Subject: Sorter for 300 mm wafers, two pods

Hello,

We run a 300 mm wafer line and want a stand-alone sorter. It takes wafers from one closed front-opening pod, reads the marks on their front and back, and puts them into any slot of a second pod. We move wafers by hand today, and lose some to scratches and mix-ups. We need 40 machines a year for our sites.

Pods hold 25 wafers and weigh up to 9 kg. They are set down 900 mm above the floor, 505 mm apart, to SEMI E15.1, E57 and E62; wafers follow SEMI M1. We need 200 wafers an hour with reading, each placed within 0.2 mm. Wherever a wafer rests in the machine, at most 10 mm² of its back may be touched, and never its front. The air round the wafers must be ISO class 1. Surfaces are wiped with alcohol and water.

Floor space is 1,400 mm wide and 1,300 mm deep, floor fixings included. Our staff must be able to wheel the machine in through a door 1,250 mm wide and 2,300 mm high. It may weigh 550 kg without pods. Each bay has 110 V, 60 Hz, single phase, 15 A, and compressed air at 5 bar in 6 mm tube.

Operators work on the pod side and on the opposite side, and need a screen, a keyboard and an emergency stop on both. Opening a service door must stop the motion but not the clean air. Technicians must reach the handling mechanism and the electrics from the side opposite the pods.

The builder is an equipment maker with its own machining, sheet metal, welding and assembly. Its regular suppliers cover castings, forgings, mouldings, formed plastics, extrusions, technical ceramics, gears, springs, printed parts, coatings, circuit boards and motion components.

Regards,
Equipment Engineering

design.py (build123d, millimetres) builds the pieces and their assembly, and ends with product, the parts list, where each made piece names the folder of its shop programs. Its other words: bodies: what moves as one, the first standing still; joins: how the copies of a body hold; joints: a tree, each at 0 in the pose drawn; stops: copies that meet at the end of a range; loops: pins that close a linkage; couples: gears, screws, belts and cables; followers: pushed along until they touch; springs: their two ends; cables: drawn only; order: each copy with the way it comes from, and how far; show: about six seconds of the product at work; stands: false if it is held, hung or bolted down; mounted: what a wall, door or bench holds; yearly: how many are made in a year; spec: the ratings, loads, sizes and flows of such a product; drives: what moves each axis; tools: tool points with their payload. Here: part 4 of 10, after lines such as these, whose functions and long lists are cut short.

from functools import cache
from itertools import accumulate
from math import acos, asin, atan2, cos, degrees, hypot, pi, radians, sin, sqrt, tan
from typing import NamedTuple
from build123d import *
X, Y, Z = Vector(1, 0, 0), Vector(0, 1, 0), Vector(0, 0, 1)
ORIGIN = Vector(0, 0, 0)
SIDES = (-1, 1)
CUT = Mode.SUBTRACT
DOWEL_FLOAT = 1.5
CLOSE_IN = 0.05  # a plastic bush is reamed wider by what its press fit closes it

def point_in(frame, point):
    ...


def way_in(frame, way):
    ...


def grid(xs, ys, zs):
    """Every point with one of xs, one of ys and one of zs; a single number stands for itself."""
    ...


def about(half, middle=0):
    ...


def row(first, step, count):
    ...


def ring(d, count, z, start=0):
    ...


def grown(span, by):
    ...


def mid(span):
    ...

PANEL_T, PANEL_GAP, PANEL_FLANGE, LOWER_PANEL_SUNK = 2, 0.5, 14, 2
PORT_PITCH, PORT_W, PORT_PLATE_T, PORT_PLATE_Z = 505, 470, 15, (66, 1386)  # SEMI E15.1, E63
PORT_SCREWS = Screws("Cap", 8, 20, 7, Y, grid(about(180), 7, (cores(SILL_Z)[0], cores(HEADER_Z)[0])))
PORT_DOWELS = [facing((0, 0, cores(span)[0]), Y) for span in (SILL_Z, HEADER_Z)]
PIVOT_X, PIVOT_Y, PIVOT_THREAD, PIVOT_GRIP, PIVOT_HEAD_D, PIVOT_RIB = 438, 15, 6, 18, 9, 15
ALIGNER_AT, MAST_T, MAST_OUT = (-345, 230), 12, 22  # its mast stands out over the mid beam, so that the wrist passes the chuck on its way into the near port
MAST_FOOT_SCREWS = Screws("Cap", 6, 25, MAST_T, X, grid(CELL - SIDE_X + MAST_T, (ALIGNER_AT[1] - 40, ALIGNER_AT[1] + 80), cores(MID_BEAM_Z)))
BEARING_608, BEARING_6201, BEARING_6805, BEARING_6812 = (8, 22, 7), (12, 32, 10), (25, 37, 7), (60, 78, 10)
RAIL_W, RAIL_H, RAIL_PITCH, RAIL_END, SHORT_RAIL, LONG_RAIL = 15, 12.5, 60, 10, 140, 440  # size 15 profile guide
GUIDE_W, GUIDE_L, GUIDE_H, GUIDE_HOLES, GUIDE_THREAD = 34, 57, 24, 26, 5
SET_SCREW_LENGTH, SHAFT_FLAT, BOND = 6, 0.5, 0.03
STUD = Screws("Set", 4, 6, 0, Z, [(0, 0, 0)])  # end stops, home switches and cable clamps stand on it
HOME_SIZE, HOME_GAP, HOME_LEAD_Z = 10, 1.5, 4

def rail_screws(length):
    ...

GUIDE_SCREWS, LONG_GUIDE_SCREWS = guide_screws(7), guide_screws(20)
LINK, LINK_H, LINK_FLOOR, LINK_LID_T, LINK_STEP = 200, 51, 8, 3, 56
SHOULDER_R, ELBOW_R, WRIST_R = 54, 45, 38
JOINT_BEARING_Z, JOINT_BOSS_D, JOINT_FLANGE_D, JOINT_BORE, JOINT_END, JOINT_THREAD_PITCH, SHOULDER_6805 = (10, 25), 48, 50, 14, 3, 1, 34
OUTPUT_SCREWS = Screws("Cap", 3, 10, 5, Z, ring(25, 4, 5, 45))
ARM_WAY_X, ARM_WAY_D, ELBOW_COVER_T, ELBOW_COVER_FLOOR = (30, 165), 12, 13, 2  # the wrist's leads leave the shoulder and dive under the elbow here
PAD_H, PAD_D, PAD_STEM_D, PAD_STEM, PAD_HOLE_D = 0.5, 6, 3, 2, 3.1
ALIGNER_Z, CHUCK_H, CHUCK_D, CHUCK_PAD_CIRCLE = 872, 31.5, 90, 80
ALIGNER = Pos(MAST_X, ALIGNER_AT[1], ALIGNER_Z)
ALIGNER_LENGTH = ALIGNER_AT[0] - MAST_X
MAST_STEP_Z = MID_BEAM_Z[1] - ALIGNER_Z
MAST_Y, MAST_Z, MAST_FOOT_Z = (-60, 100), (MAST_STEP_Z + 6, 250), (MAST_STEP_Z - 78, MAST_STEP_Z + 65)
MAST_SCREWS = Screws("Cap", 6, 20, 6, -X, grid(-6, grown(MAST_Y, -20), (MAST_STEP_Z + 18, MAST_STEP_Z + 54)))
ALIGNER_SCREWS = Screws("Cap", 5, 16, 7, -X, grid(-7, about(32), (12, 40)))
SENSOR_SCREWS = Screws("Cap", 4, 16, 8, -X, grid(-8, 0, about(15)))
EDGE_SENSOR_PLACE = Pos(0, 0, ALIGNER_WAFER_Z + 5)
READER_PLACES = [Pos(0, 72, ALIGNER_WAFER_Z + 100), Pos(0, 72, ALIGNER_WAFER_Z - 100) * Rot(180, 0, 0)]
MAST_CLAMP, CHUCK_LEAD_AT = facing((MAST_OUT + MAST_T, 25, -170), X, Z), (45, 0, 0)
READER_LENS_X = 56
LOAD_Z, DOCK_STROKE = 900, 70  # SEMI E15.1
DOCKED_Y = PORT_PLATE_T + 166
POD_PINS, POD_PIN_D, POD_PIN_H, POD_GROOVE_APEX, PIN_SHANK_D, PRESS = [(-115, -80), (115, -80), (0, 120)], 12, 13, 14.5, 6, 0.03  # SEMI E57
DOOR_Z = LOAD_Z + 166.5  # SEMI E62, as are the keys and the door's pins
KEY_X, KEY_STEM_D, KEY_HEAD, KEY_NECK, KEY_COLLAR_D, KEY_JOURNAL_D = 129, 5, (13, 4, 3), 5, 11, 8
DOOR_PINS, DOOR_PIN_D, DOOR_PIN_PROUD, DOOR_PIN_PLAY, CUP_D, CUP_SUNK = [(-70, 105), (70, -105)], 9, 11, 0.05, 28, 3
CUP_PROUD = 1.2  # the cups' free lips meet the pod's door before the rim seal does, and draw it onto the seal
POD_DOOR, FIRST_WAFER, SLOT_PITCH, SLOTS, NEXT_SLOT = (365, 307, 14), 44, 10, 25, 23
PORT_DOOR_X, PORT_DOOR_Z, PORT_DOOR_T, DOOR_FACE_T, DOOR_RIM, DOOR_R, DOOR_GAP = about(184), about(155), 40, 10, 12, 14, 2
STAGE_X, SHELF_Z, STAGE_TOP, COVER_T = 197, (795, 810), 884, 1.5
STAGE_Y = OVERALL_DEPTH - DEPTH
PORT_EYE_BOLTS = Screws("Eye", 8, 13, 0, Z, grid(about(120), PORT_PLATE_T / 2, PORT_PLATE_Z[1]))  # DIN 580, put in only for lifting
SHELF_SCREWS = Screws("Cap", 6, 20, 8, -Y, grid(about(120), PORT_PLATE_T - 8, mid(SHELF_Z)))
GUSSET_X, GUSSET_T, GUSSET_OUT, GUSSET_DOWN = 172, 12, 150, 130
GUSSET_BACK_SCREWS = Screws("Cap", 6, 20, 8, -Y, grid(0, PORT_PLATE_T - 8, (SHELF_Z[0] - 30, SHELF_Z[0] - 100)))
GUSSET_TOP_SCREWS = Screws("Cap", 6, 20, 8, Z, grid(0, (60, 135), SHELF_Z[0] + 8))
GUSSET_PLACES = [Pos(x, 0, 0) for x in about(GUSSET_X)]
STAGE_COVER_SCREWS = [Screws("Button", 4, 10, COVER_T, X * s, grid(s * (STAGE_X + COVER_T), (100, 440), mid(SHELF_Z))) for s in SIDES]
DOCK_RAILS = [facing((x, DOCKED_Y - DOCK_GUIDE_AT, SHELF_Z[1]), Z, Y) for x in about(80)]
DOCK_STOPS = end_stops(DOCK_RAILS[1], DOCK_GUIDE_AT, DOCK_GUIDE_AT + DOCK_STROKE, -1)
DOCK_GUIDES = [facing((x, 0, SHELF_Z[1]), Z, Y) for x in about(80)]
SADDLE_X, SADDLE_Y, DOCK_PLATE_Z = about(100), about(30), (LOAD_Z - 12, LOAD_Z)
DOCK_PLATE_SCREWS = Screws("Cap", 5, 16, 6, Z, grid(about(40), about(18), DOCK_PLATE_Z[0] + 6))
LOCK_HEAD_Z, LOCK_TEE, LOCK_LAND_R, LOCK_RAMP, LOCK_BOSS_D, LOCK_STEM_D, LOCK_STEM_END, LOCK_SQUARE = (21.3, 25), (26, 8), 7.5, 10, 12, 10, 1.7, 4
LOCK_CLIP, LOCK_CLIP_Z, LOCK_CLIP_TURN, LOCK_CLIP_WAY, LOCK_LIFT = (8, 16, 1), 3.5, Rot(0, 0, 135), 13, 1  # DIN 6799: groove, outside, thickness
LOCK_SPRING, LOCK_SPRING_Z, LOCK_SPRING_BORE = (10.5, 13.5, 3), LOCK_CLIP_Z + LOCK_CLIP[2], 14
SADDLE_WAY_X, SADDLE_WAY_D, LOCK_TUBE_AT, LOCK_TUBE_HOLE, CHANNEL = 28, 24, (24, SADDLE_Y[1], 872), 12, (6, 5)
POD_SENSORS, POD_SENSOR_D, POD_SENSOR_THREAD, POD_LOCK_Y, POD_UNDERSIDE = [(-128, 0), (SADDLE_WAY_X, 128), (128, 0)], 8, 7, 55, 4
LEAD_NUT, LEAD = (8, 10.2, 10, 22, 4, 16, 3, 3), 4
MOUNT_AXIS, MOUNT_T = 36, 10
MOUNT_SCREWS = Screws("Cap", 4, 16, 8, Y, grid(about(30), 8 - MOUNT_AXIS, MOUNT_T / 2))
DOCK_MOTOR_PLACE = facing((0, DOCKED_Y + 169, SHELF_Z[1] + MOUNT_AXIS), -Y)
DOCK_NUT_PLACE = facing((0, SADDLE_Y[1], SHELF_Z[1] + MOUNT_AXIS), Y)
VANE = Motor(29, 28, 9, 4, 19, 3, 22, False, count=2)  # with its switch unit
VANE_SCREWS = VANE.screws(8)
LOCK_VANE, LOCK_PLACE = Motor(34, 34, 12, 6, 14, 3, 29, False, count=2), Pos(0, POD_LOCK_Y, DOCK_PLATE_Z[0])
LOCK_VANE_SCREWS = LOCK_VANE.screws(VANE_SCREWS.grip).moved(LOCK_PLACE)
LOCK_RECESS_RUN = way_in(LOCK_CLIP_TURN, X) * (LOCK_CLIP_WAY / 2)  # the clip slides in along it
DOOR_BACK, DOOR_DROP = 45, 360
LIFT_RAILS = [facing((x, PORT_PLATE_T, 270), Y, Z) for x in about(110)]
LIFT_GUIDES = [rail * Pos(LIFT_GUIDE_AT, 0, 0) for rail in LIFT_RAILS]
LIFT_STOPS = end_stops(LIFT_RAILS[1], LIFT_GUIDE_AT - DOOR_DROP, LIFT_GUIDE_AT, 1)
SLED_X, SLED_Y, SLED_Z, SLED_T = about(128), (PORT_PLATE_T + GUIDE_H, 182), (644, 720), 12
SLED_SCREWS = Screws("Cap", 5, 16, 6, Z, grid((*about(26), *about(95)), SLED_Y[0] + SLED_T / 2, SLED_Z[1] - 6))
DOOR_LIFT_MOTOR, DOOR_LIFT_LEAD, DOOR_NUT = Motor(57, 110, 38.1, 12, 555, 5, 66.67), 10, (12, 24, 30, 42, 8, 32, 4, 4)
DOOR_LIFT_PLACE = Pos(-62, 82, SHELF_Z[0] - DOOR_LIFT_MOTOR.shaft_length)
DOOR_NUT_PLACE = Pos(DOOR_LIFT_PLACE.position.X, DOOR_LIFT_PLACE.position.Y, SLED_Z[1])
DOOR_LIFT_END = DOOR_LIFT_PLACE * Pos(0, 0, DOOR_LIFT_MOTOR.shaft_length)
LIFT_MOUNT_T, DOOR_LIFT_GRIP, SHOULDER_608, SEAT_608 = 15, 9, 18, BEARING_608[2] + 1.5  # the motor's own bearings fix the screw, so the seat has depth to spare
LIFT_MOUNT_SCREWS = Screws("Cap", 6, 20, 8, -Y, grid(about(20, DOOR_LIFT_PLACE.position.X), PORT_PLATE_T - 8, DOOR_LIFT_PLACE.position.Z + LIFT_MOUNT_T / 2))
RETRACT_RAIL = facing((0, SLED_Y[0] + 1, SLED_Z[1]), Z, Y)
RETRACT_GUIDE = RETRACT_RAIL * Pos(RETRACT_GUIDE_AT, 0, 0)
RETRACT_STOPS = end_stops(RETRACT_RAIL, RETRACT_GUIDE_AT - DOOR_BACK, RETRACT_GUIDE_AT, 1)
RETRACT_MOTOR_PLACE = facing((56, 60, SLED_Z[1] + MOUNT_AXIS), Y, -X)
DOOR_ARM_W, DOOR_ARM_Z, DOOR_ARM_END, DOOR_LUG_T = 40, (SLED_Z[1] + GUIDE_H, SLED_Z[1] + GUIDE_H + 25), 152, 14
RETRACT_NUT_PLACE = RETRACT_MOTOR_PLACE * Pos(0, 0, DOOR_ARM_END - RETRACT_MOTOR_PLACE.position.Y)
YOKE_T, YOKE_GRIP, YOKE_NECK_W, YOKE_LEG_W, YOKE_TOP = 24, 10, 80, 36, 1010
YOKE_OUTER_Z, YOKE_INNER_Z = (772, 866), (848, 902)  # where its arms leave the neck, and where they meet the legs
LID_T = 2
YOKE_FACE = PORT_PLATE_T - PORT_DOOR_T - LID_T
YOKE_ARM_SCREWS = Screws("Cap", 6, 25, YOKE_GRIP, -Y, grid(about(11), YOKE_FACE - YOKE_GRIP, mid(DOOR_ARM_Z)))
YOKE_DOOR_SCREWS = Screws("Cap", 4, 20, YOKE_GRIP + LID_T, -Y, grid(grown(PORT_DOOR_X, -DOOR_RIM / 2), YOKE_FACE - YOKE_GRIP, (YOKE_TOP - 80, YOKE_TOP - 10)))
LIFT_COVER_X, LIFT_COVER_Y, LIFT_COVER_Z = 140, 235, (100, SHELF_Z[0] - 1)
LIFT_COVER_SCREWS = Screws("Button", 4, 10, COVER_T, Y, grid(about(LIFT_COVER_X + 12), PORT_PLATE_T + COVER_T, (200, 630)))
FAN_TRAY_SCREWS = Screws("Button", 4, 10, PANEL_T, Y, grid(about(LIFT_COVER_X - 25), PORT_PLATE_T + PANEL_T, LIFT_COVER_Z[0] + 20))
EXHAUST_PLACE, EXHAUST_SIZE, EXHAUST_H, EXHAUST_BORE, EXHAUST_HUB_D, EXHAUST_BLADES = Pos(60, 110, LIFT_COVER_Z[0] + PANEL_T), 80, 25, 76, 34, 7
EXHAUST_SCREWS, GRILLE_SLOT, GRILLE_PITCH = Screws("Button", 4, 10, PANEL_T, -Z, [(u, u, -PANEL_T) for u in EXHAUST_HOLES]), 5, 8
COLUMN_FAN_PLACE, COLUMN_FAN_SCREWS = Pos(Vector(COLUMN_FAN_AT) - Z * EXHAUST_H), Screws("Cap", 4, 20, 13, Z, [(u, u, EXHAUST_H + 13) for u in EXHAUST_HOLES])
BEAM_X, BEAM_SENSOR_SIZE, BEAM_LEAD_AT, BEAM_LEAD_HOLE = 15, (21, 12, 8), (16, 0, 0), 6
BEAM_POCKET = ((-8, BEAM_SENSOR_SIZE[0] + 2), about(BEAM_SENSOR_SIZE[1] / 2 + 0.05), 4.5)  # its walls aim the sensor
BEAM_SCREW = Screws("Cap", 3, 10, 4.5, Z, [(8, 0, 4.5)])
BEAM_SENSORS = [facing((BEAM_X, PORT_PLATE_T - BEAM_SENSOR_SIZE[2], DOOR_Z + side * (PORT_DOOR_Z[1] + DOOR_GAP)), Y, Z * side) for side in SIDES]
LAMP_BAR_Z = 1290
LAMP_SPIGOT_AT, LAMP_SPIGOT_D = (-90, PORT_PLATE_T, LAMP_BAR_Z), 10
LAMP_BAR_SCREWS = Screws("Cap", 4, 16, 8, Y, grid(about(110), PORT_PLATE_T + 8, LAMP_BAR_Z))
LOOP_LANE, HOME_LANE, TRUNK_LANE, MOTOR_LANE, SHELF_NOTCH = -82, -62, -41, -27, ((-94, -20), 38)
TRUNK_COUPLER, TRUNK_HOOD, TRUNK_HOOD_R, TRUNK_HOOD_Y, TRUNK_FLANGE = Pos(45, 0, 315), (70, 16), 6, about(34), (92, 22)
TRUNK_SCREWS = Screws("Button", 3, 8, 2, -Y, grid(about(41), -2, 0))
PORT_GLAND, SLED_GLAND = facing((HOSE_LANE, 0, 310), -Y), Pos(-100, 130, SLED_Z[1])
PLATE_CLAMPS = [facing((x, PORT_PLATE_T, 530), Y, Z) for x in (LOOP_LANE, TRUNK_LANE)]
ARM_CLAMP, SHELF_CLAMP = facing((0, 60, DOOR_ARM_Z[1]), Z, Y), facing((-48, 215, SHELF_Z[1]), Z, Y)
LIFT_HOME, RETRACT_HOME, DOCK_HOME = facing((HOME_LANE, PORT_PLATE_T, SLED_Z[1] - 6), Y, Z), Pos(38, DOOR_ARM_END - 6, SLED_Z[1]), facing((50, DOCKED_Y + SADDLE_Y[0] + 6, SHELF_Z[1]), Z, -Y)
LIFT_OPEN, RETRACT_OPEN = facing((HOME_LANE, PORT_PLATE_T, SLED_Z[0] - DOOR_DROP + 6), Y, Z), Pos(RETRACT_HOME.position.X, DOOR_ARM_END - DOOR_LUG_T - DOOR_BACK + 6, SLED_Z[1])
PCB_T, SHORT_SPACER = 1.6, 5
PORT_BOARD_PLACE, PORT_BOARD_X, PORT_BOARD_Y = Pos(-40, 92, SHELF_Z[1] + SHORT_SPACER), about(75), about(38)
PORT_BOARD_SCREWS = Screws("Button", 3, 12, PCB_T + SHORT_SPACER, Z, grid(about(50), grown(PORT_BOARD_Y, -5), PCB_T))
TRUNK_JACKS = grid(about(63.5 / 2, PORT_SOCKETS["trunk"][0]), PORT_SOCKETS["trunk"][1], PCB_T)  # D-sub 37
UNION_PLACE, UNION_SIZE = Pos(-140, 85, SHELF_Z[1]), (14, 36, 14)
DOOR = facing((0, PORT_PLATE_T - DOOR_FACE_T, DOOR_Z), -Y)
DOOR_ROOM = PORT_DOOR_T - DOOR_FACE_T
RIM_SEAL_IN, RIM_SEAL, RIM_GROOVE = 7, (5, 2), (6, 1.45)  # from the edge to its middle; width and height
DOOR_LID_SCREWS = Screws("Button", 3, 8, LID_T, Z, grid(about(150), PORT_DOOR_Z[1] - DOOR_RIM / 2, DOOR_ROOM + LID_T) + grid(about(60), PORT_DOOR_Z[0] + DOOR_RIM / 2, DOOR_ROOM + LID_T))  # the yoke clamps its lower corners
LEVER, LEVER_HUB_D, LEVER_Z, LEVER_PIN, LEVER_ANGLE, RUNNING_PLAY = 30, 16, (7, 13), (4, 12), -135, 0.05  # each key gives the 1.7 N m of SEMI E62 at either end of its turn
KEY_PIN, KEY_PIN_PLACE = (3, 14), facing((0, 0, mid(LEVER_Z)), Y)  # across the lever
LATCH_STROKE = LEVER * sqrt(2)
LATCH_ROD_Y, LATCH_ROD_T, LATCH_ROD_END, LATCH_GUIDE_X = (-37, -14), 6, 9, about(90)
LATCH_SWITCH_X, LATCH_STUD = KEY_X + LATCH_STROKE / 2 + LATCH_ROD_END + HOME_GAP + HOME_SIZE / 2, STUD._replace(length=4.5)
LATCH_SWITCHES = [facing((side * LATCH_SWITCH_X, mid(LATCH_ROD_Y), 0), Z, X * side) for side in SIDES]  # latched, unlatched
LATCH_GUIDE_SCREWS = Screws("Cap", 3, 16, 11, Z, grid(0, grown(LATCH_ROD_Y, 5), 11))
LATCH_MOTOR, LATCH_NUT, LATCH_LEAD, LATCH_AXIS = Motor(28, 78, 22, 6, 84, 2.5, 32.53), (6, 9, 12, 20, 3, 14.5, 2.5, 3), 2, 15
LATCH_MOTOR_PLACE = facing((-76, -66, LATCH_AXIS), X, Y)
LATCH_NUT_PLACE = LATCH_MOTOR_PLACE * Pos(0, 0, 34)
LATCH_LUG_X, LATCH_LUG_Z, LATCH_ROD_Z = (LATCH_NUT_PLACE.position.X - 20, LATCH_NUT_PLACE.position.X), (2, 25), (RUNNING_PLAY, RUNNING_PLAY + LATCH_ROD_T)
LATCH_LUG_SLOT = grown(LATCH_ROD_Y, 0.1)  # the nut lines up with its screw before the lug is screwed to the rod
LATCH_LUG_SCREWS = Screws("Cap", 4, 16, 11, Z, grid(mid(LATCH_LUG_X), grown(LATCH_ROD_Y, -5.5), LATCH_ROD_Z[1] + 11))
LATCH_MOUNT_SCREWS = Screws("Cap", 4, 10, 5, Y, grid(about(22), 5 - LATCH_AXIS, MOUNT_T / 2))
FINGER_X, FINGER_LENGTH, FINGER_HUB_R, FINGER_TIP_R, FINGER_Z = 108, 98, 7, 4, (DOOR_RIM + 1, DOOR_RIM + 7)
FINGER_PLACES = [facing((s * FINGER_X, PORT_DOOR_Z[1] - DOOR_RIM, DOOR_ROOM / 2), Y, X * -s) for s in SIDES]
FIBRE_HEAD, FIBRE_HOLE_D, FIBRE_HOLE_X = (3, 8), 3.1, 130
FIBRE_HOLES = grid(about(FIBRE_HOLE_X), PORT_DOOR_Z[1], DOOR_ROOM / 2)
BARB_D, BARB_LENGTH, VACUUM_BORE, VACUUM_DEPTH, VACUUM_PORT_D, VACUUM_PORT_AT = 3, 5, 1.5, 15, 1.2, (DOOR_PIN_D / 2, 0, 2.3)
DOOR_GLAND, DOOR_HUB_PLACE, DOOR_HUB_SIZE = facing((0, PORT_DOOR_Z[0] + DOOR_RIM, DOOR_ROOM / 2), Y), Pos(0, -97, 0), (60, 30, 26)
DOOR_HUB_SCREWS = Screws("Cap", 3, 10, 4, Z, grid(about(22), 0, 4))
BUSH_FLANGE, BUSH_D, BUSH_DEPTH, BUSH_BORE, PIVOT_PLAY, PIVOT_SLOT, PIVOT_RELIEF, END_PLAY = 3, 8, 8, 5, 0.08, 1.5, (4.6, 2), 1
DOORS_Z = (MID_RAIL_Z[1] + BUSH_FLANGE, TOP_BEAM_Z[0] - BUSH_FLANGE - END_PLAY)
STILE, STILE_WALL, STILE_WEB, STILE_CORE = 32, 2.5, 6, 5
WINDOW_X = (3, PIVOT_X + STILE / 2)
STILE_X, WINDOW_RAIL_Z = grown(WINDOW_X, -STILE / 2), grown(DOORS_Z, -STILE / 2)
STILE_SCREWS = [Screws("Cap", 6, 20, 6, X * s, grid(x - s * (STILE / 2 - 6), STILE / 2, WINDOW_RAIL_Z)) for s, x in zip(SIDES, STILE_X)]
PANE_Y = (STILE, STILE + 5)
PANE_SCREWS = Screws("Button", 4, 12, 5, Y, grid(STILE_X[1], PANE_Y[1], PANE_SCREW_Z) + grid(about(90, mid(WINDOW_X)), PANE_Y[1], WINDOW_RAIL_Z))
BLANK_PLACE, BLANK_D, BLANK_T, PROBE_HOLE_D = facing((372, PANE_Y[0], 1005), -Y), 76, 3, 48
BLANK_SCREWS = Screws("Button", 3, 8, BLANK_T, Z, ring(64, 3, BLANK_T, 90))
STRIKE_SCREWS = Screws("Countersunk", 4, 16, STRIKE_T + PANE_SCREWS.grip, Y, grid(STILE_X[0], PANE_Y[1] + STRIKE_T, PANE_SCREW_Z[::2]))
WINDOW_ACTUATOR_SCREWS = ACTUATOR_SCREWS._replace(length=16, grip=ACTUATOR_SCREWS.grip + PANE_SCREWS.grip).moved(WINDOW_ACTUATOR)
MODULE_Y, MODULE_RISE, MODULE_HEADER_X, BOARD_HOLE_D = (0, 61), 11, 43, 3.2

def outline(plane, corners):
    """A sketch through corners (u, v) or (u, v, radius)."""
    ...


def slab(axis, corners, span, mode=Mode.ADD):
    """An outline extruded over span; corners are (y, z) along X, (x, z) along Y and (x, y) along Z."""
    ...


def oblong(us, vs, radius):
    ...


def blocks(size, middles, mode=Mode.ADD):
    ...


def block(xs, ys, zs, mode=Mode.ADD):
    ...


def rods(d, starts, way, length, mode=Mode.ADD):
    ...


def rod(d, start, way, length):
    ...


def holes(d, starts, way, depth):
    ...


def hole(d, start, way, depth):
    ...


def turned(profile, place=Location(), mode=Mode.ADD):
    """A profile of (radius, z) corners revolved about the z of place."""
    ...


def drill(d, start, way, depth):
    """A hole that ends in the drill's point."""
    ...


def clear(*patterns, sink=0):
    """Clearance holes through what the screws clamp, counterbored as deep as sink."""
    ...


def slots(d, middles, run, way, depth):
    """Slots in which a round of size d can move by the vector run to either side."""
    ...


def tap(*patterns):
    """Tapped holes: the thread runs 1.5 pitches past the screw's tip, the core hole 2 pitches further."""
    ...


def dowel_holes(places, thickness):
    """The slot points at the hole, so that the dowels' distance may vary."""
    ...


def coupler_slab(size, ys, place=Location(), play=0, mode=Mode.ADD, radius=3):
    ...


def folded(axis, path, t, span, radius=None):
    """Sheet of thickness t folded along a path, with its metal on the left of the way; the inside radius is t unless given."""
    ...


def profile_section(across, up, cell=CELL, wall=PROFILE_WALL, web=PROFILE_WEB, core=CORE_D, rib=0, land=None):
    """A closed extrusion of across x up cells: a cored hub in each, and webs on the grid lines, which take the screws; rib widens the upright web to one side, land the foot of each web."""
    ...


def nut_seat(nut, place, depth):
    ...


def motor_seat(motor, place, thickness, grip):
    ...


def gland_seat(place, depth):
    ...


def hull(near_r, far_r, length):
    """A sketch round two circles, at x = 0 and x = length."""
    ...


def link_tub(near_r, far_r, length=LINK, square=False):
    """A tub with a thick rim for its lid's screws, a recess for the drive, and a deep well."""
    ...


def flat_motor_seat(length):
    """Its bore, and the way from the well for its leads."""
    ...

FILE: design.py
# ======== Aligner ========

def make_aligner_foot():
    """Its step sits on the mid beam's edge."""
    (low, high), face = MAST_FOOT_Z, MAST_OUT + MAST_T
    with BuildPart() as p:
        slab(Y, [(MAST_OUT, low), (face, low), (face, high), (0, high), (0, MAST_STEP_Z), (MAST_OUT, MAST_STEP_Z)], MAST_Y)
        clear(MAST_FOOT_SCREWS.moved(ALIGNER.inverse()))
        tap(MAST_SCREWS, STUD.moved(MAST_CLAMP))
    return p.part


def make_aligner_mast():
    with BuildPart() as p:
        slab(X, oblong(MAST_Y, MAST_Z, 8), (-MAST_T, 0))
        clear(MAST_SCREWS, ALIGNER_SCREWS, SENSOR_SCREWS.moved(EDGE_SENSOR_PLACE, *READER_PLACES), sink=MAST_T)
    return p.part


def make_aligner_body():
    with BuildPart() as p:
        link_tub(ELBOW_R, ELBOW_R, ALIGNER_LENGTH, square=True)
        flat_motor_seat(ALIGNER_LENGTH)
        hole(ARM_WAY_D, CHUCK_LEAD_AT, Z, LINK_FLOOR)
        tap(ALIGNER_SCREWS)
    return p.part


def make_chuck():
    with BuildPart() as p:
        turned([(0, 0), (JOINT_FLANGE_D / 2, 0), (JOINT_FLANGE_D / 2, CHUCK_H - 12, 3), (CHUCK_D / 2, CHUCK_H - 5), (CHUCK_D / 2, CHUCK_H), (0, CHUCK_H)])
        holes(PAD_HOLE_D, ring(CHUCK_PAD_CIRCLE, 3, CHUCK_H), -Z, PAD_STEM + 1)
        clear(OUTPUT_SCREWS, sink=CHUCK_H)
    return p.part


def make_edge_sensor():
    """A light curtain and line camera in one forked case; the wafer's edge runs through its throat."""
    with BuildPart() as p:
        slab(Y, [(0, -34), (62, -34, 4), (62, -16), (24, -16), (24, 16), (62, 16), (62, 40, 4), (0, 40)], about(14))
        tap(SENSOR_SCREWS)
    return p.part


def make_id_reader():
    with BuildPart() as p:
        slab(Y, [(0, -30), (92, -30, 5), (92, 40, 5), (0, 40)], about(20))
        rod(34, (READER_LENS_X, 0, -30), -Z, 22)
        hole(26, (READER_LENS_X, 0, -52), Z, 6)
        tap(SENSOR_SCREWS)
    return p.part

# ======== Load port ========

def make_port_plate():
    through = (0, PORT_PLATE_T)
    with BuildPart() as p:
        block(about(PORT_W / 2), through, PORT_PLATE_Z)
        slab(Y, oblong(grown(PORT_DOOR_X, DOOR_GAP), about(PORT_DOOR_Z[1] + DOOR_GAP, DOOR_Z), DOOR_R + DOOR_GAP), through, CUT)
        slab(Y, oblong(about(DOOR_ARM_W / 2 + 2), (DOOR_ARM_Z[0] - DOOR_DROP - 6, DOOR_ARM_Z[1] + 21), 7), through, CUT)
        hole(LAMP_SPIGOT_D + 0.5, LAMP_SPIGOT_AT, -Y, PORT_PLATE_T)
        gland_seat(PORT_GLAND, PORT_PLATE_T)
        coupler_slab(TRUNK_HOOD, through, TRUNK_COUPLER, PANEL_GAP, CUT, TRUNK_HOOD_R)
        for place in BEAM_SENSORS:
            extrude(place * outline(Plane.XY, oblong(*BEAM_POCKET)), BEAM_SENSOR_SIZE[2], dir=Y, mode=CUT)
            hole(BEAM_LEAD_HOLE, point_in(place, BEAM_LEAD_AT), -Y, PORT_PLATE_T)
        clear(PORT_SCREWS, SHELF_SCREWS, GUSSET_BACK_SCREWS.moved(*GUSSET_PLACES), LIFT_MOUNT_SCREWS, sink=10)
        tap(rail_screws(LONG_RAIL).moved(*LIFT_RAILS), LIFT_COVER_SCREWS, LAMP_BAR_SCREWS, STUD.moved(LIFT_HOME, LIFT_OPEN, *LIFT_STOPS, *PLATE_CLAMPS))
        tap(FAN_TRAY_SCREWS, BEAM_SCREW.moved(*BEAM_SENSORS), TRUNK_SCREWS.moved(TRUNK_COUPLER), PORT_EYE_BOLTS)
        dowel_holes(PORT_DOWELS, PORT_PLATE_T)
    return p.part


def make_port_shelf():
    with BuildPart() as p:
        block(about(STAGE_X), (PORT_PLATE_T, STAGE_Y - COVER_T - 1), SHELF_Z)
        slab(Z, oblong(SHELF_NOTCH[0], (0, SHELF_NOTCH[1]), 9), SHELF_Z, CUT)
        hole(BEARING_608[1] + BOND, DOOR_LIFT_END.position, Z, SEAT_608)
        hole(SHOULDER_608, DOOR_LIFT_END.position, Z, 15)
        clear(GUSSET_TOP_SCREWS.moved(*GUSSET_PLACES), sink=10)
        tap(SHELF_SCREWS, *STAGE_COVER_SCREWS, rail_screws(SHORT_RAIL).moved(*DOCK_RAILS), MOUNT_SCREWS.moved(DOCK_MOTOR_PLACE))
        tap(PORT_BOARD_SCREWS.moved(PORT_BOARD_PLACE), STUD.moved(DOCK_HOME, SHELF_CLAMP, UNION_PLACE, *DOCK_STOPS))
    return p.part


def make_shelf_gusset():
    y, z = PORT_PLATE_T, SHELF_Z[0]
    with BuildPart() as p:
        slab(X, [(y, z), (y, z - GUSSET_DOWN), (y + 20, z - GUSSET_DOWN, 8), (y + GUSSET_OUT, z - 20, 8), (y + GUSSET_OUT, z)], about(GUSSET_T / 2))
        tap(GUSSET_BACK_SCREWS, GUSSET_TOP_SCREWS)
    return p.part


def make_stage_cover():
    x, low, bend = STAGE_X + COVER_T, SHELF_Z[0] - 5, 2 * COVER_T + 0.5
    with BuildPart() as p:
        folded(Y, [(x, low), (x, STAGE_TOP), (-x, STAGE_TOP), (-x, low)], COVER_T, (PORT_PLATE_T + PANEL_GAP, STAGE_Y - bend))
        folded(X, [(STAGE_Y, low), (STAGE_Y, STAGE_TOP), (PORT_PLATE_T + PANEL_GAP, STAGE_TOP)], COVER_T, about(x - bend))
        block(about(STAGE_X), (STAGE_Y - COVER_T, STAGE_Y), (low, STAGE_TOP - bend))
        slab(Z, oblong(grown(SADDLE_X, 4), (DOCKED_Y + SADDLE_Y[0] - 4, DOCKED_Y + DOCK_STROKE + POD_LOCK_Y + 19), 4), about(5, STAGE_TOP), CUT)
        clear(*STAGE_COVER_SCREWS)
    return p.part


def make_lift_cover():
    x, y = LIFT_COVER_X, PORT_PLATE_T
    with BuildPart() as p:
        folded(Z, [(-x - 22, y), (-x, y), (-x, LIFT_COVER_Y), (x, LIFT_COVER_Y), (x, y), (x + 22, y)], COVER_T, LIFT_COVER_Z)
        clear(LIFT_COVER_SCREWS)
    return p.part


def make_fan_tray():
    """Closes the lift cover from below; its fan draws air from the cabinet past the drives and blows their dust to the floor."""
    y, z = PORT_PLATE_T, LIFT_COVER_Z[0]
    with BuildPart() as p:
        folded(X, [(y, z + 30), (y, z), (LIFT_COVER_Y - 1, z)], PANEL_T, about(LIFT_COVER_X - 1))
        with BuildSketch(EXHAUST_PLACE):
            for off in row(-4 * GRILLE_PITCH, GRILLE_PITCH, 9):
                with Locations((0, off)):
                    SlotOverall(round(sqrt(EXHAUST_BORE ** 2 - 4 * off ** 2)), GRILLE_SLOT)
        extrude(amount=-PANEL_T, mode=CUT)
        clear(FAN_TRAY_SCREWS, EXHAUST_SCREWS.moved(EXHAUST_PLACE))
    return p.part


def make_exhaust_case():
    """Frame, four struts and the motor's stator."""
    with BuildPart() as p:
        slab(Z, oblong(about(EXHAUST_SIZE / 2), about(EXHAUST_SIZE / 2), 4), (0, EXHAUST_H))
        hole(EXHAUST_BORE, ORIGIN, Z, EXHAUST_H)
        for size in ((EXHAUST_SIZE, 4, 3), (4, EXHAUST_SIZE, 3)):
            blocks(size, [(0, 0, 1.5)])
        rod(EXHAUST_HUB_D, ORIGIN, Z, 3)
        rod(EXHAUST_HUB_D - 6, ORIGIN, Z, EXHAUST_H - 4)
        tap(EXHAUST_SCREWS, COLUMN_FAN_SCREWS)
    return p.part


def make_exhaust_impeller():
    with BuildPart() as p:
        with Locations((0, 0, EXHAUST_H / 2 + 1)), PolarLocations((EXHAUST_BORE + EXHAUST_HUB_D) / 4 - 3, EXHAUST_BLADES):
            Box(23, 20, 1.2, rotation=(45, 0, 0))
        rod(EXHAUST_HUB_D, (0, 0, 3.1), Z, EXHAUST_H - 4)
        hole(EXHAUST_HUB_D - 6 + 2 * RUNNING_PLAY, ORIGIN, Z, EXHAUST_H - 3)
    return p.part


def make_beam_sensor():
    """Its lens looks along -x, and its lead leaves from its seat."""
    length, w, t = BEAM_SENSOR_SIZE
    with BuildPart() as p:
        slab(Z, oblong((0.5, length), about(w / 2), 2), (0, t))
        rod(4, Z * (t / 2), X, 1)
        clear(BEAM_SCREW, sink=t)
    return p.part


def make_motor_mount(motor, axis_height, screws):
    half, ear, ear_top = motor.across / 2 + 1, screws.at[-1][0] + 5, screws.at[0][1]
    side = [(ear, -axis_height), (ear, ear_top), (half, ear_top, 3.5), (half, motor.across / 2 + 0.5)]
    with BuildPart() as p:
        slab(Z, side + [(-x, *rest) for x, *rest in side[::-1]], (0, MOUNT_T))
        motor_seat(motor, Location(), MOUNT_T, MOUNT_T)
        clear(screws)
    return p.part


def make_dock_saddle():
    with BuildPart() as p:
        block(SADDLE_X, SADDLE_Y, (SHELF_Z[1] + GUIDE_H, DOCK_PLATE_Z[0]))
        clear(LONG_GUIDE_SCREWS.moved(*DOCK_GUIDES), sink=40)
        nut_seat(LEAD_NUT, DOCK_NUT_PLACE, 2 * SADDLE_Y[1])
        hole(SADDLE_WAY_D, (SADDLE_WAY_X, 0, DOCK_PLATE_Z[0]), -Z, DOCK_PLATE_Z[0] - SHELF_Z[1])
        hole(LOCK_TUBE_HOLE, LOCK_TUBE_AT, -Y, SADDLE_Y[1])
        tap(DOCK_PLATE_SCREWS)
    return p.part


def make_dock_plate():
    """About the wafers' axis; its pins stand to SEMI E57."""
    with BuildPart() as p:
        slab(Z, [(-150, -110, 15), (150, -110, 15), (150, 105, 20), (115, 152, 20), (-115, 152, 20), (-150, 105, 20)], DOCK_PLATE_Z)
        holes(PIN_SHANK_D, [(x, y, LOAD_Z) for x, y in POD_PINS], -Z, 12)
        holes(POD_SENSOR_D, [(x, y, LOAD_Z) for x, y in POD_SENSORS], -Z, 12)
        with BuildSketch(Plane.XY.offset(DOCK_PLATE_Z[0])):  # channels for the sensors' leads
            for sensor in POD_SENSORS:
                SlotCenterPoint(((sensor[0] + SADDLE_WAY_X) / 2, sensor[1] / 2), sensor, CHANNEL[0])
        extrude(amount=CHANNEL[1], mode=CUT)
        slots(LOCK_CLIP[1] + 1, [LOCK_PLACE.position + LOCK_RECESS_RUN], LOCK_RECESS_RUN, Z, LOCK_SPRING_Z + LOCK_LIFT)
        hole(LOCK_SPRING_BORE, LOCK_PLACE.position, Z, LOCK_SPRING_Z + LOCK_SPRING[2])
        hole(LOCK_STEM_D, LOCK_PLACE.position, Z, 12)
        clear(DOCK_PLATE_SCREWS, LOCK_VANE_SCREWS, sink=10)
    return p.part


def make_pod_pin():
    """SEMI E57: 12 across, 13 high, rounded to bear at 45 degrees in the pod's groove."""
    r, shank = POD_PIN_D / 2, (PIN_SHANK_D + PRESS) / 2
    with BuildPart() as p:
        turned([(0, -10), (shank - 0.4, -10), (shank, -9), (shank, 0), (r, 0), (r, POD_GROOVE_APEX - r, 5), (POD_GROOVE_APEX - POD_PIN_H, POD_PIN_H, 3), (0, POD_PIN_H)])
    return p.part


def make_pod_sensor():
    with BuildPart() as p:
        turned([(0, -12), (2.5, -12), (2.5, -POD_SENSOR_THREAD), (POD_SENSOR_D / 2, -POD_SENSOR_THREAD), (POD_SENSOR_D / 2, 0), (5.5, 0), (5.5, 1.5), (2, 1.5), (2, POD_UNDERSIDE, 1), (0, POD_UNDERSIDE)])
    return p.part


def make_pod_lock_head(milled=True):
    """Its stem turns in the dock plate, and slides on the actuator's greased square, which takes no thrust."""
    (land, top), seat, groove = LOCK_HEAD_Z, LOAD_Z - DOCK_PLATE_Z[0], LOCK_SPRING_Z + RUNNING_PLAY
    tip, boss, stem, root = LOCK_TEE[0] / 2, LOCK_BOSS_D / 2, (LOCK_STEM_D - RUNNING_PLAY) / 2, LOCK_CLIP[0] / 2
    with BuildPart() as p:
        turned([(0, LOCK_STEM_END), (stem - 0.3, LOCK_STEM_END), (stem, LOCK_STEM_END + 0.3), (stem, LOCK_CLIP_Z), (root, LOCK_CLIP_Z), (root, groove), (stem, groove), (stem, seat),
                (boss, seat), (boss, land), (LOCK_LAND_R, land), (tip, land + (tip - LOCK_LAND_R) * tan(radians(LOCK_RAMP))), (tip, top), (0, top)])
        if milled:
            for side in SIDES:
                block(about(tip), (side * LOCK_TEE[1] / 2, side * tip), (land - 0.3, top), CUT)
            blocks((LOCK_SQUARE + RUNNING_PLAY, LOCK_SQUARE + RUNNING_PLAY, 2 * top), [ORIGIN], CUT)
    return p.part


def make_lock_actuator_shaft():
    with BuildPart() as p:
        rod(LOCK_VANE.shaft_d, (0, 0, -15), Z, 16)
        block(about(LOCK_SQUARE / 2), about(LOCK_SQUARE / 2), (0, LOCK_VANE.shaft_length))
    return p.part


def make_lift_mount():
    with BuildPart() as p:
        back = PORT_PLATE_T - DOOR_LIFT_PLACE.position.Y
        slab(Z, [(-32, back), (32, back), (32, 32, 6), (-32, 32, 6)], (0, LIFT_MOUNT_T))
        motor_seat(DOOR_LIFT_MOTOR, Location(), LIFT_MOUNT_T, DOOR_LIFT_GRIP)
        tap(LIFT_MOUNT_SCREWS.moved(DOOR_LIFT_PLACE.inverse()))
    return p.part


def make_sled_back():
    with BuildPart() as p:
        block(SLED_X, (SLED_Y[0], SLED_Y[0] + SLED_T), (SLED_Z[0], SLED_Z[1] - SLED_T))
        clear(GUIDE_SCREWS.moved(*LIFT_GUIDES), sink=6)
        tap(SLED_SCREWS)
    return p.part


def make_sled_table():
    with BuildPart() as p:
        slab(Z, [(SLED_X[0], SLED_Y[0]), (SLED_X[1], SLED_Y[0]), (SLED_X[1], 90, 15), (30, SLED_Y[1], 15), (-30, SLED_Y[1], 15), (SLED_X[0], SLED_GLAND.position.Y + 20, 15)], (SLED_Z[1] - SLED_T, SLED_Z[1]))
        nut_seat(DOOR_NUT, DOOR_NUT_PLACE, SLED_T)
        clear(SLED_SCREWS, sink=6)
        gland_seat(SLED_GLAND, SLED_T)
        tap(rail_screws(SHORT_RAIL).moved(RETRACT_RAIL), MOUNT_SCREWS.moved(RETRACT_MOTOR_PLACE), STUD.moved(RETRACT_HOME, RETRACT_OPEN, *RETRACT_STOPS))
    return p.part


def make_door_arm():
    half, lug = DOOR_ARM_W / 2, RETRACT_NUT_PLACE.position.X + 14
    with BuildPart() as p:
        slab(Z, [(-half, YOKE_FACE), (half, YOKE_FACE), (half, DOOR_ARM_END - DOOR_LUG_T, 7), (lug, DOOR_ARM_END - DOOR_LUG_T), (lug, DOOR_ARM_END), (-half, DOOR_ARM_END)], DOOR_ARM_Z)
        nut_seat(LEAD_NUT, RETRACT_NUT_PLACE, DOOR_LUG_T)
        clear(LONG_GUIDE_SCREWS.moved(RETRACT_GUIDE), sink=6)
        tap(YOKE_ARM_SCREWS, STUD.moved(ARM_CLAMP))
    return p.part


def make_door_yoke():
    """Deep in the way that the door presses."""
    neck, x, inner = YOKE_NECK_W / 2, PORT_DOOR_X[1], PORT_DOOR_X[1] - YOKE_LEG_W
    side = [(neck, DOOR_ARM_Z[0], 8), (neck, YOKE_OUTER_Z[0], 20), (x, YOKE_OUTER_Z[1], 20), (x, YOKE_TOP, 3), (inner, YOKE_TOP, 12), (inner, YOKE_INNER_Z[1], 20), (neck, YOKE_INNER_Z[0], 20)]
    with BuildPart() as p:
        slab(Y, side + [(-u, v, r) for u, v, r in side[::-1]], (YOKE_FACE - YOKE_T, YOKE_FACE))
        clear(YOKE_ARM_SCREWS, YOKE_DOOR_SCREWS, sink=YOKE_T)
    return p.part


def rim_band(width, height, mode=Mode.ADD):
    """A band round the door's face, from the floor of the seal's groove outward."""
    with BuildSketch(Plane.XY.offset(RIM_GROOVE[1] - DOOR_FACE_T)) as band:
        for inset, how in zip(about(width / 2, RIM_SEAL_IN), (Mode.ADD, CUT)):
            RectangleRounded(2 * (PORT_DOOR_X[1] - inset), 2 * (PORT_DOOR_Z[1] - inset), DOOR_R - inset, mode=how)
    extrude(band.sketch, -height, mode=mode)


def make_rim_seal():
    """At its free thickness; it shuts in the unclean outer face of the pod's door."""
    with BuildPart() as p:
        rim_band(*RIM_SEAL)
    return p.part


def make_port_door():
    """Its face, keys and pins are those of SEMI E62."""
    face = -DOOR_FACE_T
    with BuildPart() as p:
        slab(Z, oblong(PORT_DOOR_X, PORT_DOOR_Z, DOOR_R), (face, DOOR_ROOM))
        slab(Z, oblong(grown(PORT_DOOR_X, -DOOR_RIM), grown(PORT_DOOR_Z, -DOOR_RIM), 9), (0, DOOR_ROOM), CUT)
        rim_band(*RIM_GROOVE, CUT)
        holes(KEY_COLLAR_D + 1, grid(about(KEY_X), 0, face), Z, DOOR_FACE_T)
        holes(CUP_D + 2, [(x, y, face) for x, y in DOOR_PINS], Z, CUP_SUNK)
        holes(PIN_SHANK_D, [(x, y, face) for x, y in DOOR_PINS], Z, DOOR_FACE_T)
        for place in FINGER_PLACES:
            motor_seat(VANE, place, DOOR_RIM, VANE_SCREWS.grip)
        holes(FIBRE_HOLE_D, FIBRE_HOLES, -Y, DOOR_RIM)
        gland_seat(DOOR_GLAND, DOOR_RIM)
        tap(DOOR_HUB_SCREWS.moved(DOOR_HUB_PLACE), LATCH_STUD.moved(*LATCH_SWITCHES))
        tap(DOOR_LID_SCREWS, YOKE_DOOR_SCREWS.moved(DOOR.inverse()), LATCH_MOUNT_SCREWS.moved(LATCH_MOTOR_PLACE), LATCH_GUIDE_SCREWS.moved(*[Pos(x, 0, 0) for x in LATCH_GUIDE_X]))
    return p.part


def make_port_door_lid():
    with BuildPart() as p:
        slab(Z, oblong(PORT_DOOR_X, PORT_DOOR_Z, DOOR_R), (DOOR_ROOM, DOOR_ROOM + LID_T))
        clear(DOOR_LID_SCREWS, YOKE_DOOR_SCREWS.moved(DOOR.inverse()))
    return p.part


def key_pin_hole(lever=Location()):
    place = lever * KEY_PIN_PLACE
    hole(KEY_PIN[0], point_in(place, Z * -LEVER_HUB_D), way_in(place, Z), 2 * LEVER_HUB_D)


def make_latch_key(drilled=True):
    face = -DOOR_FACE_T
    with BuildPart() as p:
        rod(KEY_JOURNAL_D, (0, 0, face), Z, LEVER_Z[1] + 2 - face)
        rod(KEY_COLLAR_D, (0, 0, face), Z, 2 - RUNNING_PLAY)
        rod(KEY_STEM_D, (0, 0, face), -Z, KEY_NECK)
        slab(Z, oblong(about(KEY_HEAD[1] / 2), about(KEY_HEAD[0] / 2), 1), (face - KEY_NECK - KEY_HEAD[2], face - KEY_NECK))
        if drilled:
            key_pin_hole(Rot(0, 0, LEVER_ANGLE))
    return p.part


def make_key_lever():
    with BuildPart() as p:
        rod(LEVER_HUB_D, (0, 0, RUNNING_PLAY), Z, LEVER_Z[0])
        extrude(Pos(0, 0, LEVER_Z[0]) * hull(LEVER_HUB_D / 2, 4.5, LEVER), LEVER_Z[1] - LEVER_Z[0])
        hole(KEY_JOURNAL_D, ORIGIN, Z, LEVER_Z[1])
        hole(LEVER_PIN[0] - PRESS, (LEVER, 0, 0), Z, LEVER_Z[1])
        key_pin_hole()
    return p.part


def make_latch_rod():
    """Its two slots swing both levers through a quarter turn."""
    pins = about(KEY_X, -LATCH_STROKE / 2)
    with BuildPart() as p:
        block(grown(pins, LATCH_ROD_END), LATCH_ROD_Y, LATCH_ROD_Z)
        for x in pins:
            slab(Z, oblong(about(LEVER_PIN[0] / 2 + 0.03, x), (-LEVER - 3.5, 3.5 - LATCH_STROKE / 2), 1.6), LATCH_ROD_Z, CUT)
        tap(LATCH_LUG_SCREWS)
    return p.part


def make_latch_switch():
    """It senses the end of the latch rod with its side."""
    with BuildPart() as p:
        slab(Z, oblong(about(HOME_SIZE / 2), about(HOME_SIZE / 2), 1.5), (0, LATCH_ROD_T + 2))
        rod(LATCH_STUD.d, ORIGIN, -Z, LATCH_STUD.length)
    return p.part


def make_latch_lug():
    """Straddles the rod, and carries the lead screw's nut beside it."""
    with BuildPart() as p:
        block(LATCH_LUG_X, (LATCH_NUT_PLACE.position.Y - 12, LATCH_ROD_Y[1] + 5), LATCH_LUG_Z)
        block(LATCH_LUG_X, LATCH_LUG_SLOT, (0, LATCH_ROD_Z[1]), CUT)
        nut_seat(LATCH_NUT, LATCH_NUT_PLACE, LATCH_LUG_X[1] - LATCH_LUG_X[0])
        clear(LATCH_LUG_SCREWS, sink=LATCH_LUG_Z[1])
    return p.part


def make_latch_guide():
    with BuildPart() as p:
        block(about(6), grown(LATCH_ROD_Y, 10), (0, LATCH_GUIDE_SCREWS.grip))
        block(about(6), grown(LATCH_ROD_Y, RUNNING_PLAY), grown(LATCH_ROD_Z, RUNNING_PLAY), CUT)
        clear(LATCH_GUIDE_SCREWS)
    return p.part


def make_door_pin():
    """From the floor of the cup's recess, outward. The vacuum reaches the cup through its barb and a cross hole."""
    r, shank, barb, back, tip = DOOR_PIN_D / 2, (PIN_SHANK_D + PRESS) / 2, BARB_D / 2, CUP_SUNK - DOOR_FACE_T, CUP_SUNK + DOOR_PIN_PROUD
    end = back - BARB_LENGTH
    with BuildPart() as p:
        turned([(0, end), (barb - 0.4, end), (barb, end + 2), (barb, back), (shank - 0.4, back), (shank, back + 1), (shank, 0), (r, 0), (r, tip, 3.5), (0, tip)])
        drill(VACUUM_BORE, (0, 0, end), Z, VACUUM_DEPTH)
        hole(VACUUM_PORT_D, VACUUM_PORT_AT, -X, 2 * r)
    return p.part


def make_suction_cup(proud=CUP_PROUD):
    """At its free height, or with its lip pressed back by a docked pod's door."""
    bore, rim, lip = DOOR_PIN_D / 2 - 0.15, CUP_D / 2, CUP_SUNK + proud
    with BuildPart() as p:
        turned([(bore, 0), (rim - 2, 0), (rim, lip), (rim - 1, lip), (rim - 4, 1.5), (bore, 1.5)])
    return p.part


def make_key_bush():
    bore, r, length = (KEY_JOURNAL_D + RUNNING_PLAY + CLOSE_IN) / 2, (KEY_COLLAR_D + 1) / 2 + PRESS, DOOR_FACE_T - 2
    with BuildPart() as p:
        turned([(bore, 0), (r - 0.3, 0), (r, 0.8), (r, length), (bore, length)])
    return p.part


def make_mapper_finger():
    with BuildPart() as p:
        extrude(Pos(0, 0, FINGER_Z[0]) * hull(FINGER_HUB_R, FINGER_TIP_R, FINGER_LENGTH), FINGER_Z[1] - FINGER_Z[0])
        hole(VANE.shaft_d, ORIGIN, Z, FINGER_Z[1])
        hole(3, (0, 0, mid(FINGER_Z)), -X, 8)
        hole(FIBRE_HOLE_D, (FINGER_LENGTH, -5, mid(FINGER_Z)), Y, 10)
    return p.part


def make_lamp_bar():
    y = PORT_PLATE_T
    with BuildPart() as p:
        slab(Y, oblong(about(120), about(16, LAMP_BAR_Z), 6), (y, y + 14))
        rods(14, grid(row(-75, 30, 6), y, LAMP_BAR_Z), Y, 16)
        rod(LAMP_SPIGOT_D, LAMP_SPIGOT_AT, -Y, PORT_PLATE_T + 7)
        clear(LAMP_BAR_SCREWS, sink=8)
    return p.part


def make_port_board():
    with BuildPart() as p:
        block(PORT_BOARD_X, PORT_BOARD_Y, (0, PCB_T))
        holes(BOARD_HOLE_D, PORT_BOARD_SCREWS.at + TRUNK_JACKS, -Z, PCB_T)
    return p.part


def make_trunk_coupler():
    """With both plugs' hoods: the port's own cable leaves along -x, and the cabinet's along -y."""
    (back, front), half = TRUNK_HOOD_Y, TRUNK_HOOD[0] / 2
    with BuildPart() as p:
        coupler_slab(TRUNK_HOOD, (0, front), radius=TRUNK_HOOD_R)
        coupler_slab(TRUNK_FLANGE, (-TRUNK_SCREWS.grip, 0))
        slab(Z, [(-half, 0), (-half, back / 2, 3), (-9, back), (9, back), (half, back / 2, 3), (half, 0)], about(TRUNK_HOOD[1] / 2))
        clear(TRUNK_SCREWS)
    return p.part


def make_tube_union():
    w, d, h = UNION_SIZE
    with BuildPart() as p:
        slab(Z, oblong(about(w / 2), about(d / 2), 3), (0, h))
        rod(STUD.d, ORIGIN, -Z, STUD.length)
    return p.part


def make_door_hub():
    w, d, h = DOOR_HUB_SIZE
    with BuildPart() as p:
        slab(Z, oblong(about(w / 2), about(d / 2), 3), (0, h))
        clear(DOOR_HUB_SCREWS, sink=h)
    return p.part

def make_pod():
    """A front-opening pod about its wafers' axis in the plane of the pins' feet, open toward -y."""
    front, middle = PORT_PLATE_T - DOCKED_Y + 1, DOOR_Z - LOAD_Z
    with BuildPart() as p:
        slab(Z, [(-195, front), (195, front), (195, 175, 110), (-195, 175, 110)], (POD_UNDERSIDE, 326))
        slab(Z, [(-156, front), (156, front), (156, 160, 100), (-156, 160, 100)], (24, 310), CUT)
        slab(Y, oblong(about(POD_DOOR[0] / 2 + 1), about(POD_DOOR[1] / 2 + 1, middle), DOOR_R), (front, front + POD_DOOR[2]), CUT)
        blocks((31, 120, 2), grid(about(141.5), -10, row(FIRST_WAFER - 1, SLOT_PITCH, SLOTS)))
        block(about(45), about(45), (326, 336))
        slab(Z, oblong(about(71), about(71), 8), (336, 342))
        blocks((15, 120, 22), grid(about(202.5), -20, 190))
        for x, y in POD_PINS:
            out = Vector(x, y).normalized()
            extrude(outline(Plane((x, y, 0), Z.cross(out), out), [(-POD_GROOVE_APEX, 0), (POD_GROOVE_APEX, 0), (0, POD_GROOVE_APEX)]), 28, both=True, mode=CUT)
        block(about(14), about(7, POD_LOCK_Y), (0, 10), CUT)
        hole(31, (0, POD_LOCK_Y, 9.8), Z, 5)
    return p.part


def make_pod_door():
    """The port door's pins enter a hole and a slot, as in SEMI E62; the slot lies level, so that both pins carry the door."""
    face, seat = -DOOR_FACE_T, DOOR_PIN_D + DOOR_PIN_PLAY
    first, second = (Vector(x, y, face) for x, y in DOOR_PINS)
    with BuildPart() as p:
        slab(Z, oblong(about(POD_DOOR[0] / 2), about(POD_DOOR[1] / 2), DOOR_R), (face - POD_DOOR[2], face))
        hole(seat, first, -Z, DOOR_PIN_PROUD + 1)
        slots(seat, [second], X * DOWEL_FLOAT, -Z, DOOR_PIN_PROUD + 1)
        blocks((5.3, 14, 2 * KEY_NECK), grid(about(KEY_X), 0, face), CUT)
        holes(15, grid(about(KEY_X), 0, face - KEY_NECK + 0.2), -Z, KEY_HEAD[2] + 1)
    return p.part


# ======== Window door ========

def stile_section():
    return profile_section(1, 1, STILE, STILE_WALL, STILE_WEB, STILE_CORE)


def make_stile(hinged):
    with BuildPart() as p:
        extrude(Pos(STILE_X[hinged], STILE / 2, DOORS_Z[0]) * stile_section(), DOORS_Z[1] - DOORS_Z[0])
        clear(STILE_SCREWS[hinged], sink=STILE)
        tap(PANE_SCREWS, STRIKE_SCREWS, WINDOW_ACTUATOR_SCREWS)
        if hinged:
            for z, way in zip(DOORS_Z, (Z, -Z)):
                drill(BUSH_D, (PIVOT_X, PIVOT_Y, z), way, BUSH_DEPTH + 1)
    return p.part


def make_window_rail():
    with BuildPart() as p:
        extrude(Plane((WINDOW_X[0] + STILE, STILE / 2, WINDOW_RAIL_Z[0]), Y, X) * stile_section(), WINDOW_X[1] - WINDOW_X[0] - 2 * STILE)
        tap(*STILE_SCREWS, PANE_SCREWS)
    return p.part


def make_pane():
    with BuildPart() as p:
        slab(Y, oblong(grown(WINDOW_X, -6), grown(DOORS_Z, -6), 4), PANE_Y)
        hole(PROBE_HOLE_D, BLANK_PLACE.position, Y, PANE_SCREWS.grip)
        clear(PANE_SCREWS, STRIKE_SCREWS, WINDOW_ACTUATOR_SCREWS)
        tap(BLANK_SCREWS.moved(BLANK_PLACE))
    return p.part


def make_pane_blank():
    """Closes the hole for a particle counter's probe."""
    with BuildPart() as p:
        rod(BLANK_D, ORIGIN, Z, BLANK_T)
        clear(BLANK_SCREWS)
    return p.part


def make_pivot_bush():
    r, bore, end = BUSH_D / 2 + PRESS, (BUSH_BORE + CLOSE_IN) / 2, BUSH_FLANGE + BUSH_DEPTH - 1
    with BuildPart() as p:
        turned([(bore, 0), (7, 0), (7, BUSH_FLANGE), (r, BUSH_FLANGE), (r, end - 1), (r - 0.4, end), (bore, end)])
    return p.part


def make_pivot_pin():
    """From under its slotted head."""
    r, tip, head, end = PIVOT_THREAD / 2, (BUSH_BORE - PIVOT_PLAY) / 2, PIVOT_HEAD_D / 2, PIVOT_GRIP + 10
    neck, relief = PIVOT_RELIEF[0] / 2, PIVOT_RELIEF[1]
    with BuildPart() as p:
        turned([(0, -3), (head, -3), (head, 0), (neck, 0), (neck, relief), (r, relief), (r, PIVOT_GRIP - 1), (tip, PIVOT_GRIP - 0.5), (tip, end - 1), (tip - 0.5, end), (0, end)])
        block(about(head), about(PIVOT_SLOT / 2), (-3, PIVOT_SLOT - 3), CUT)
    return p.part
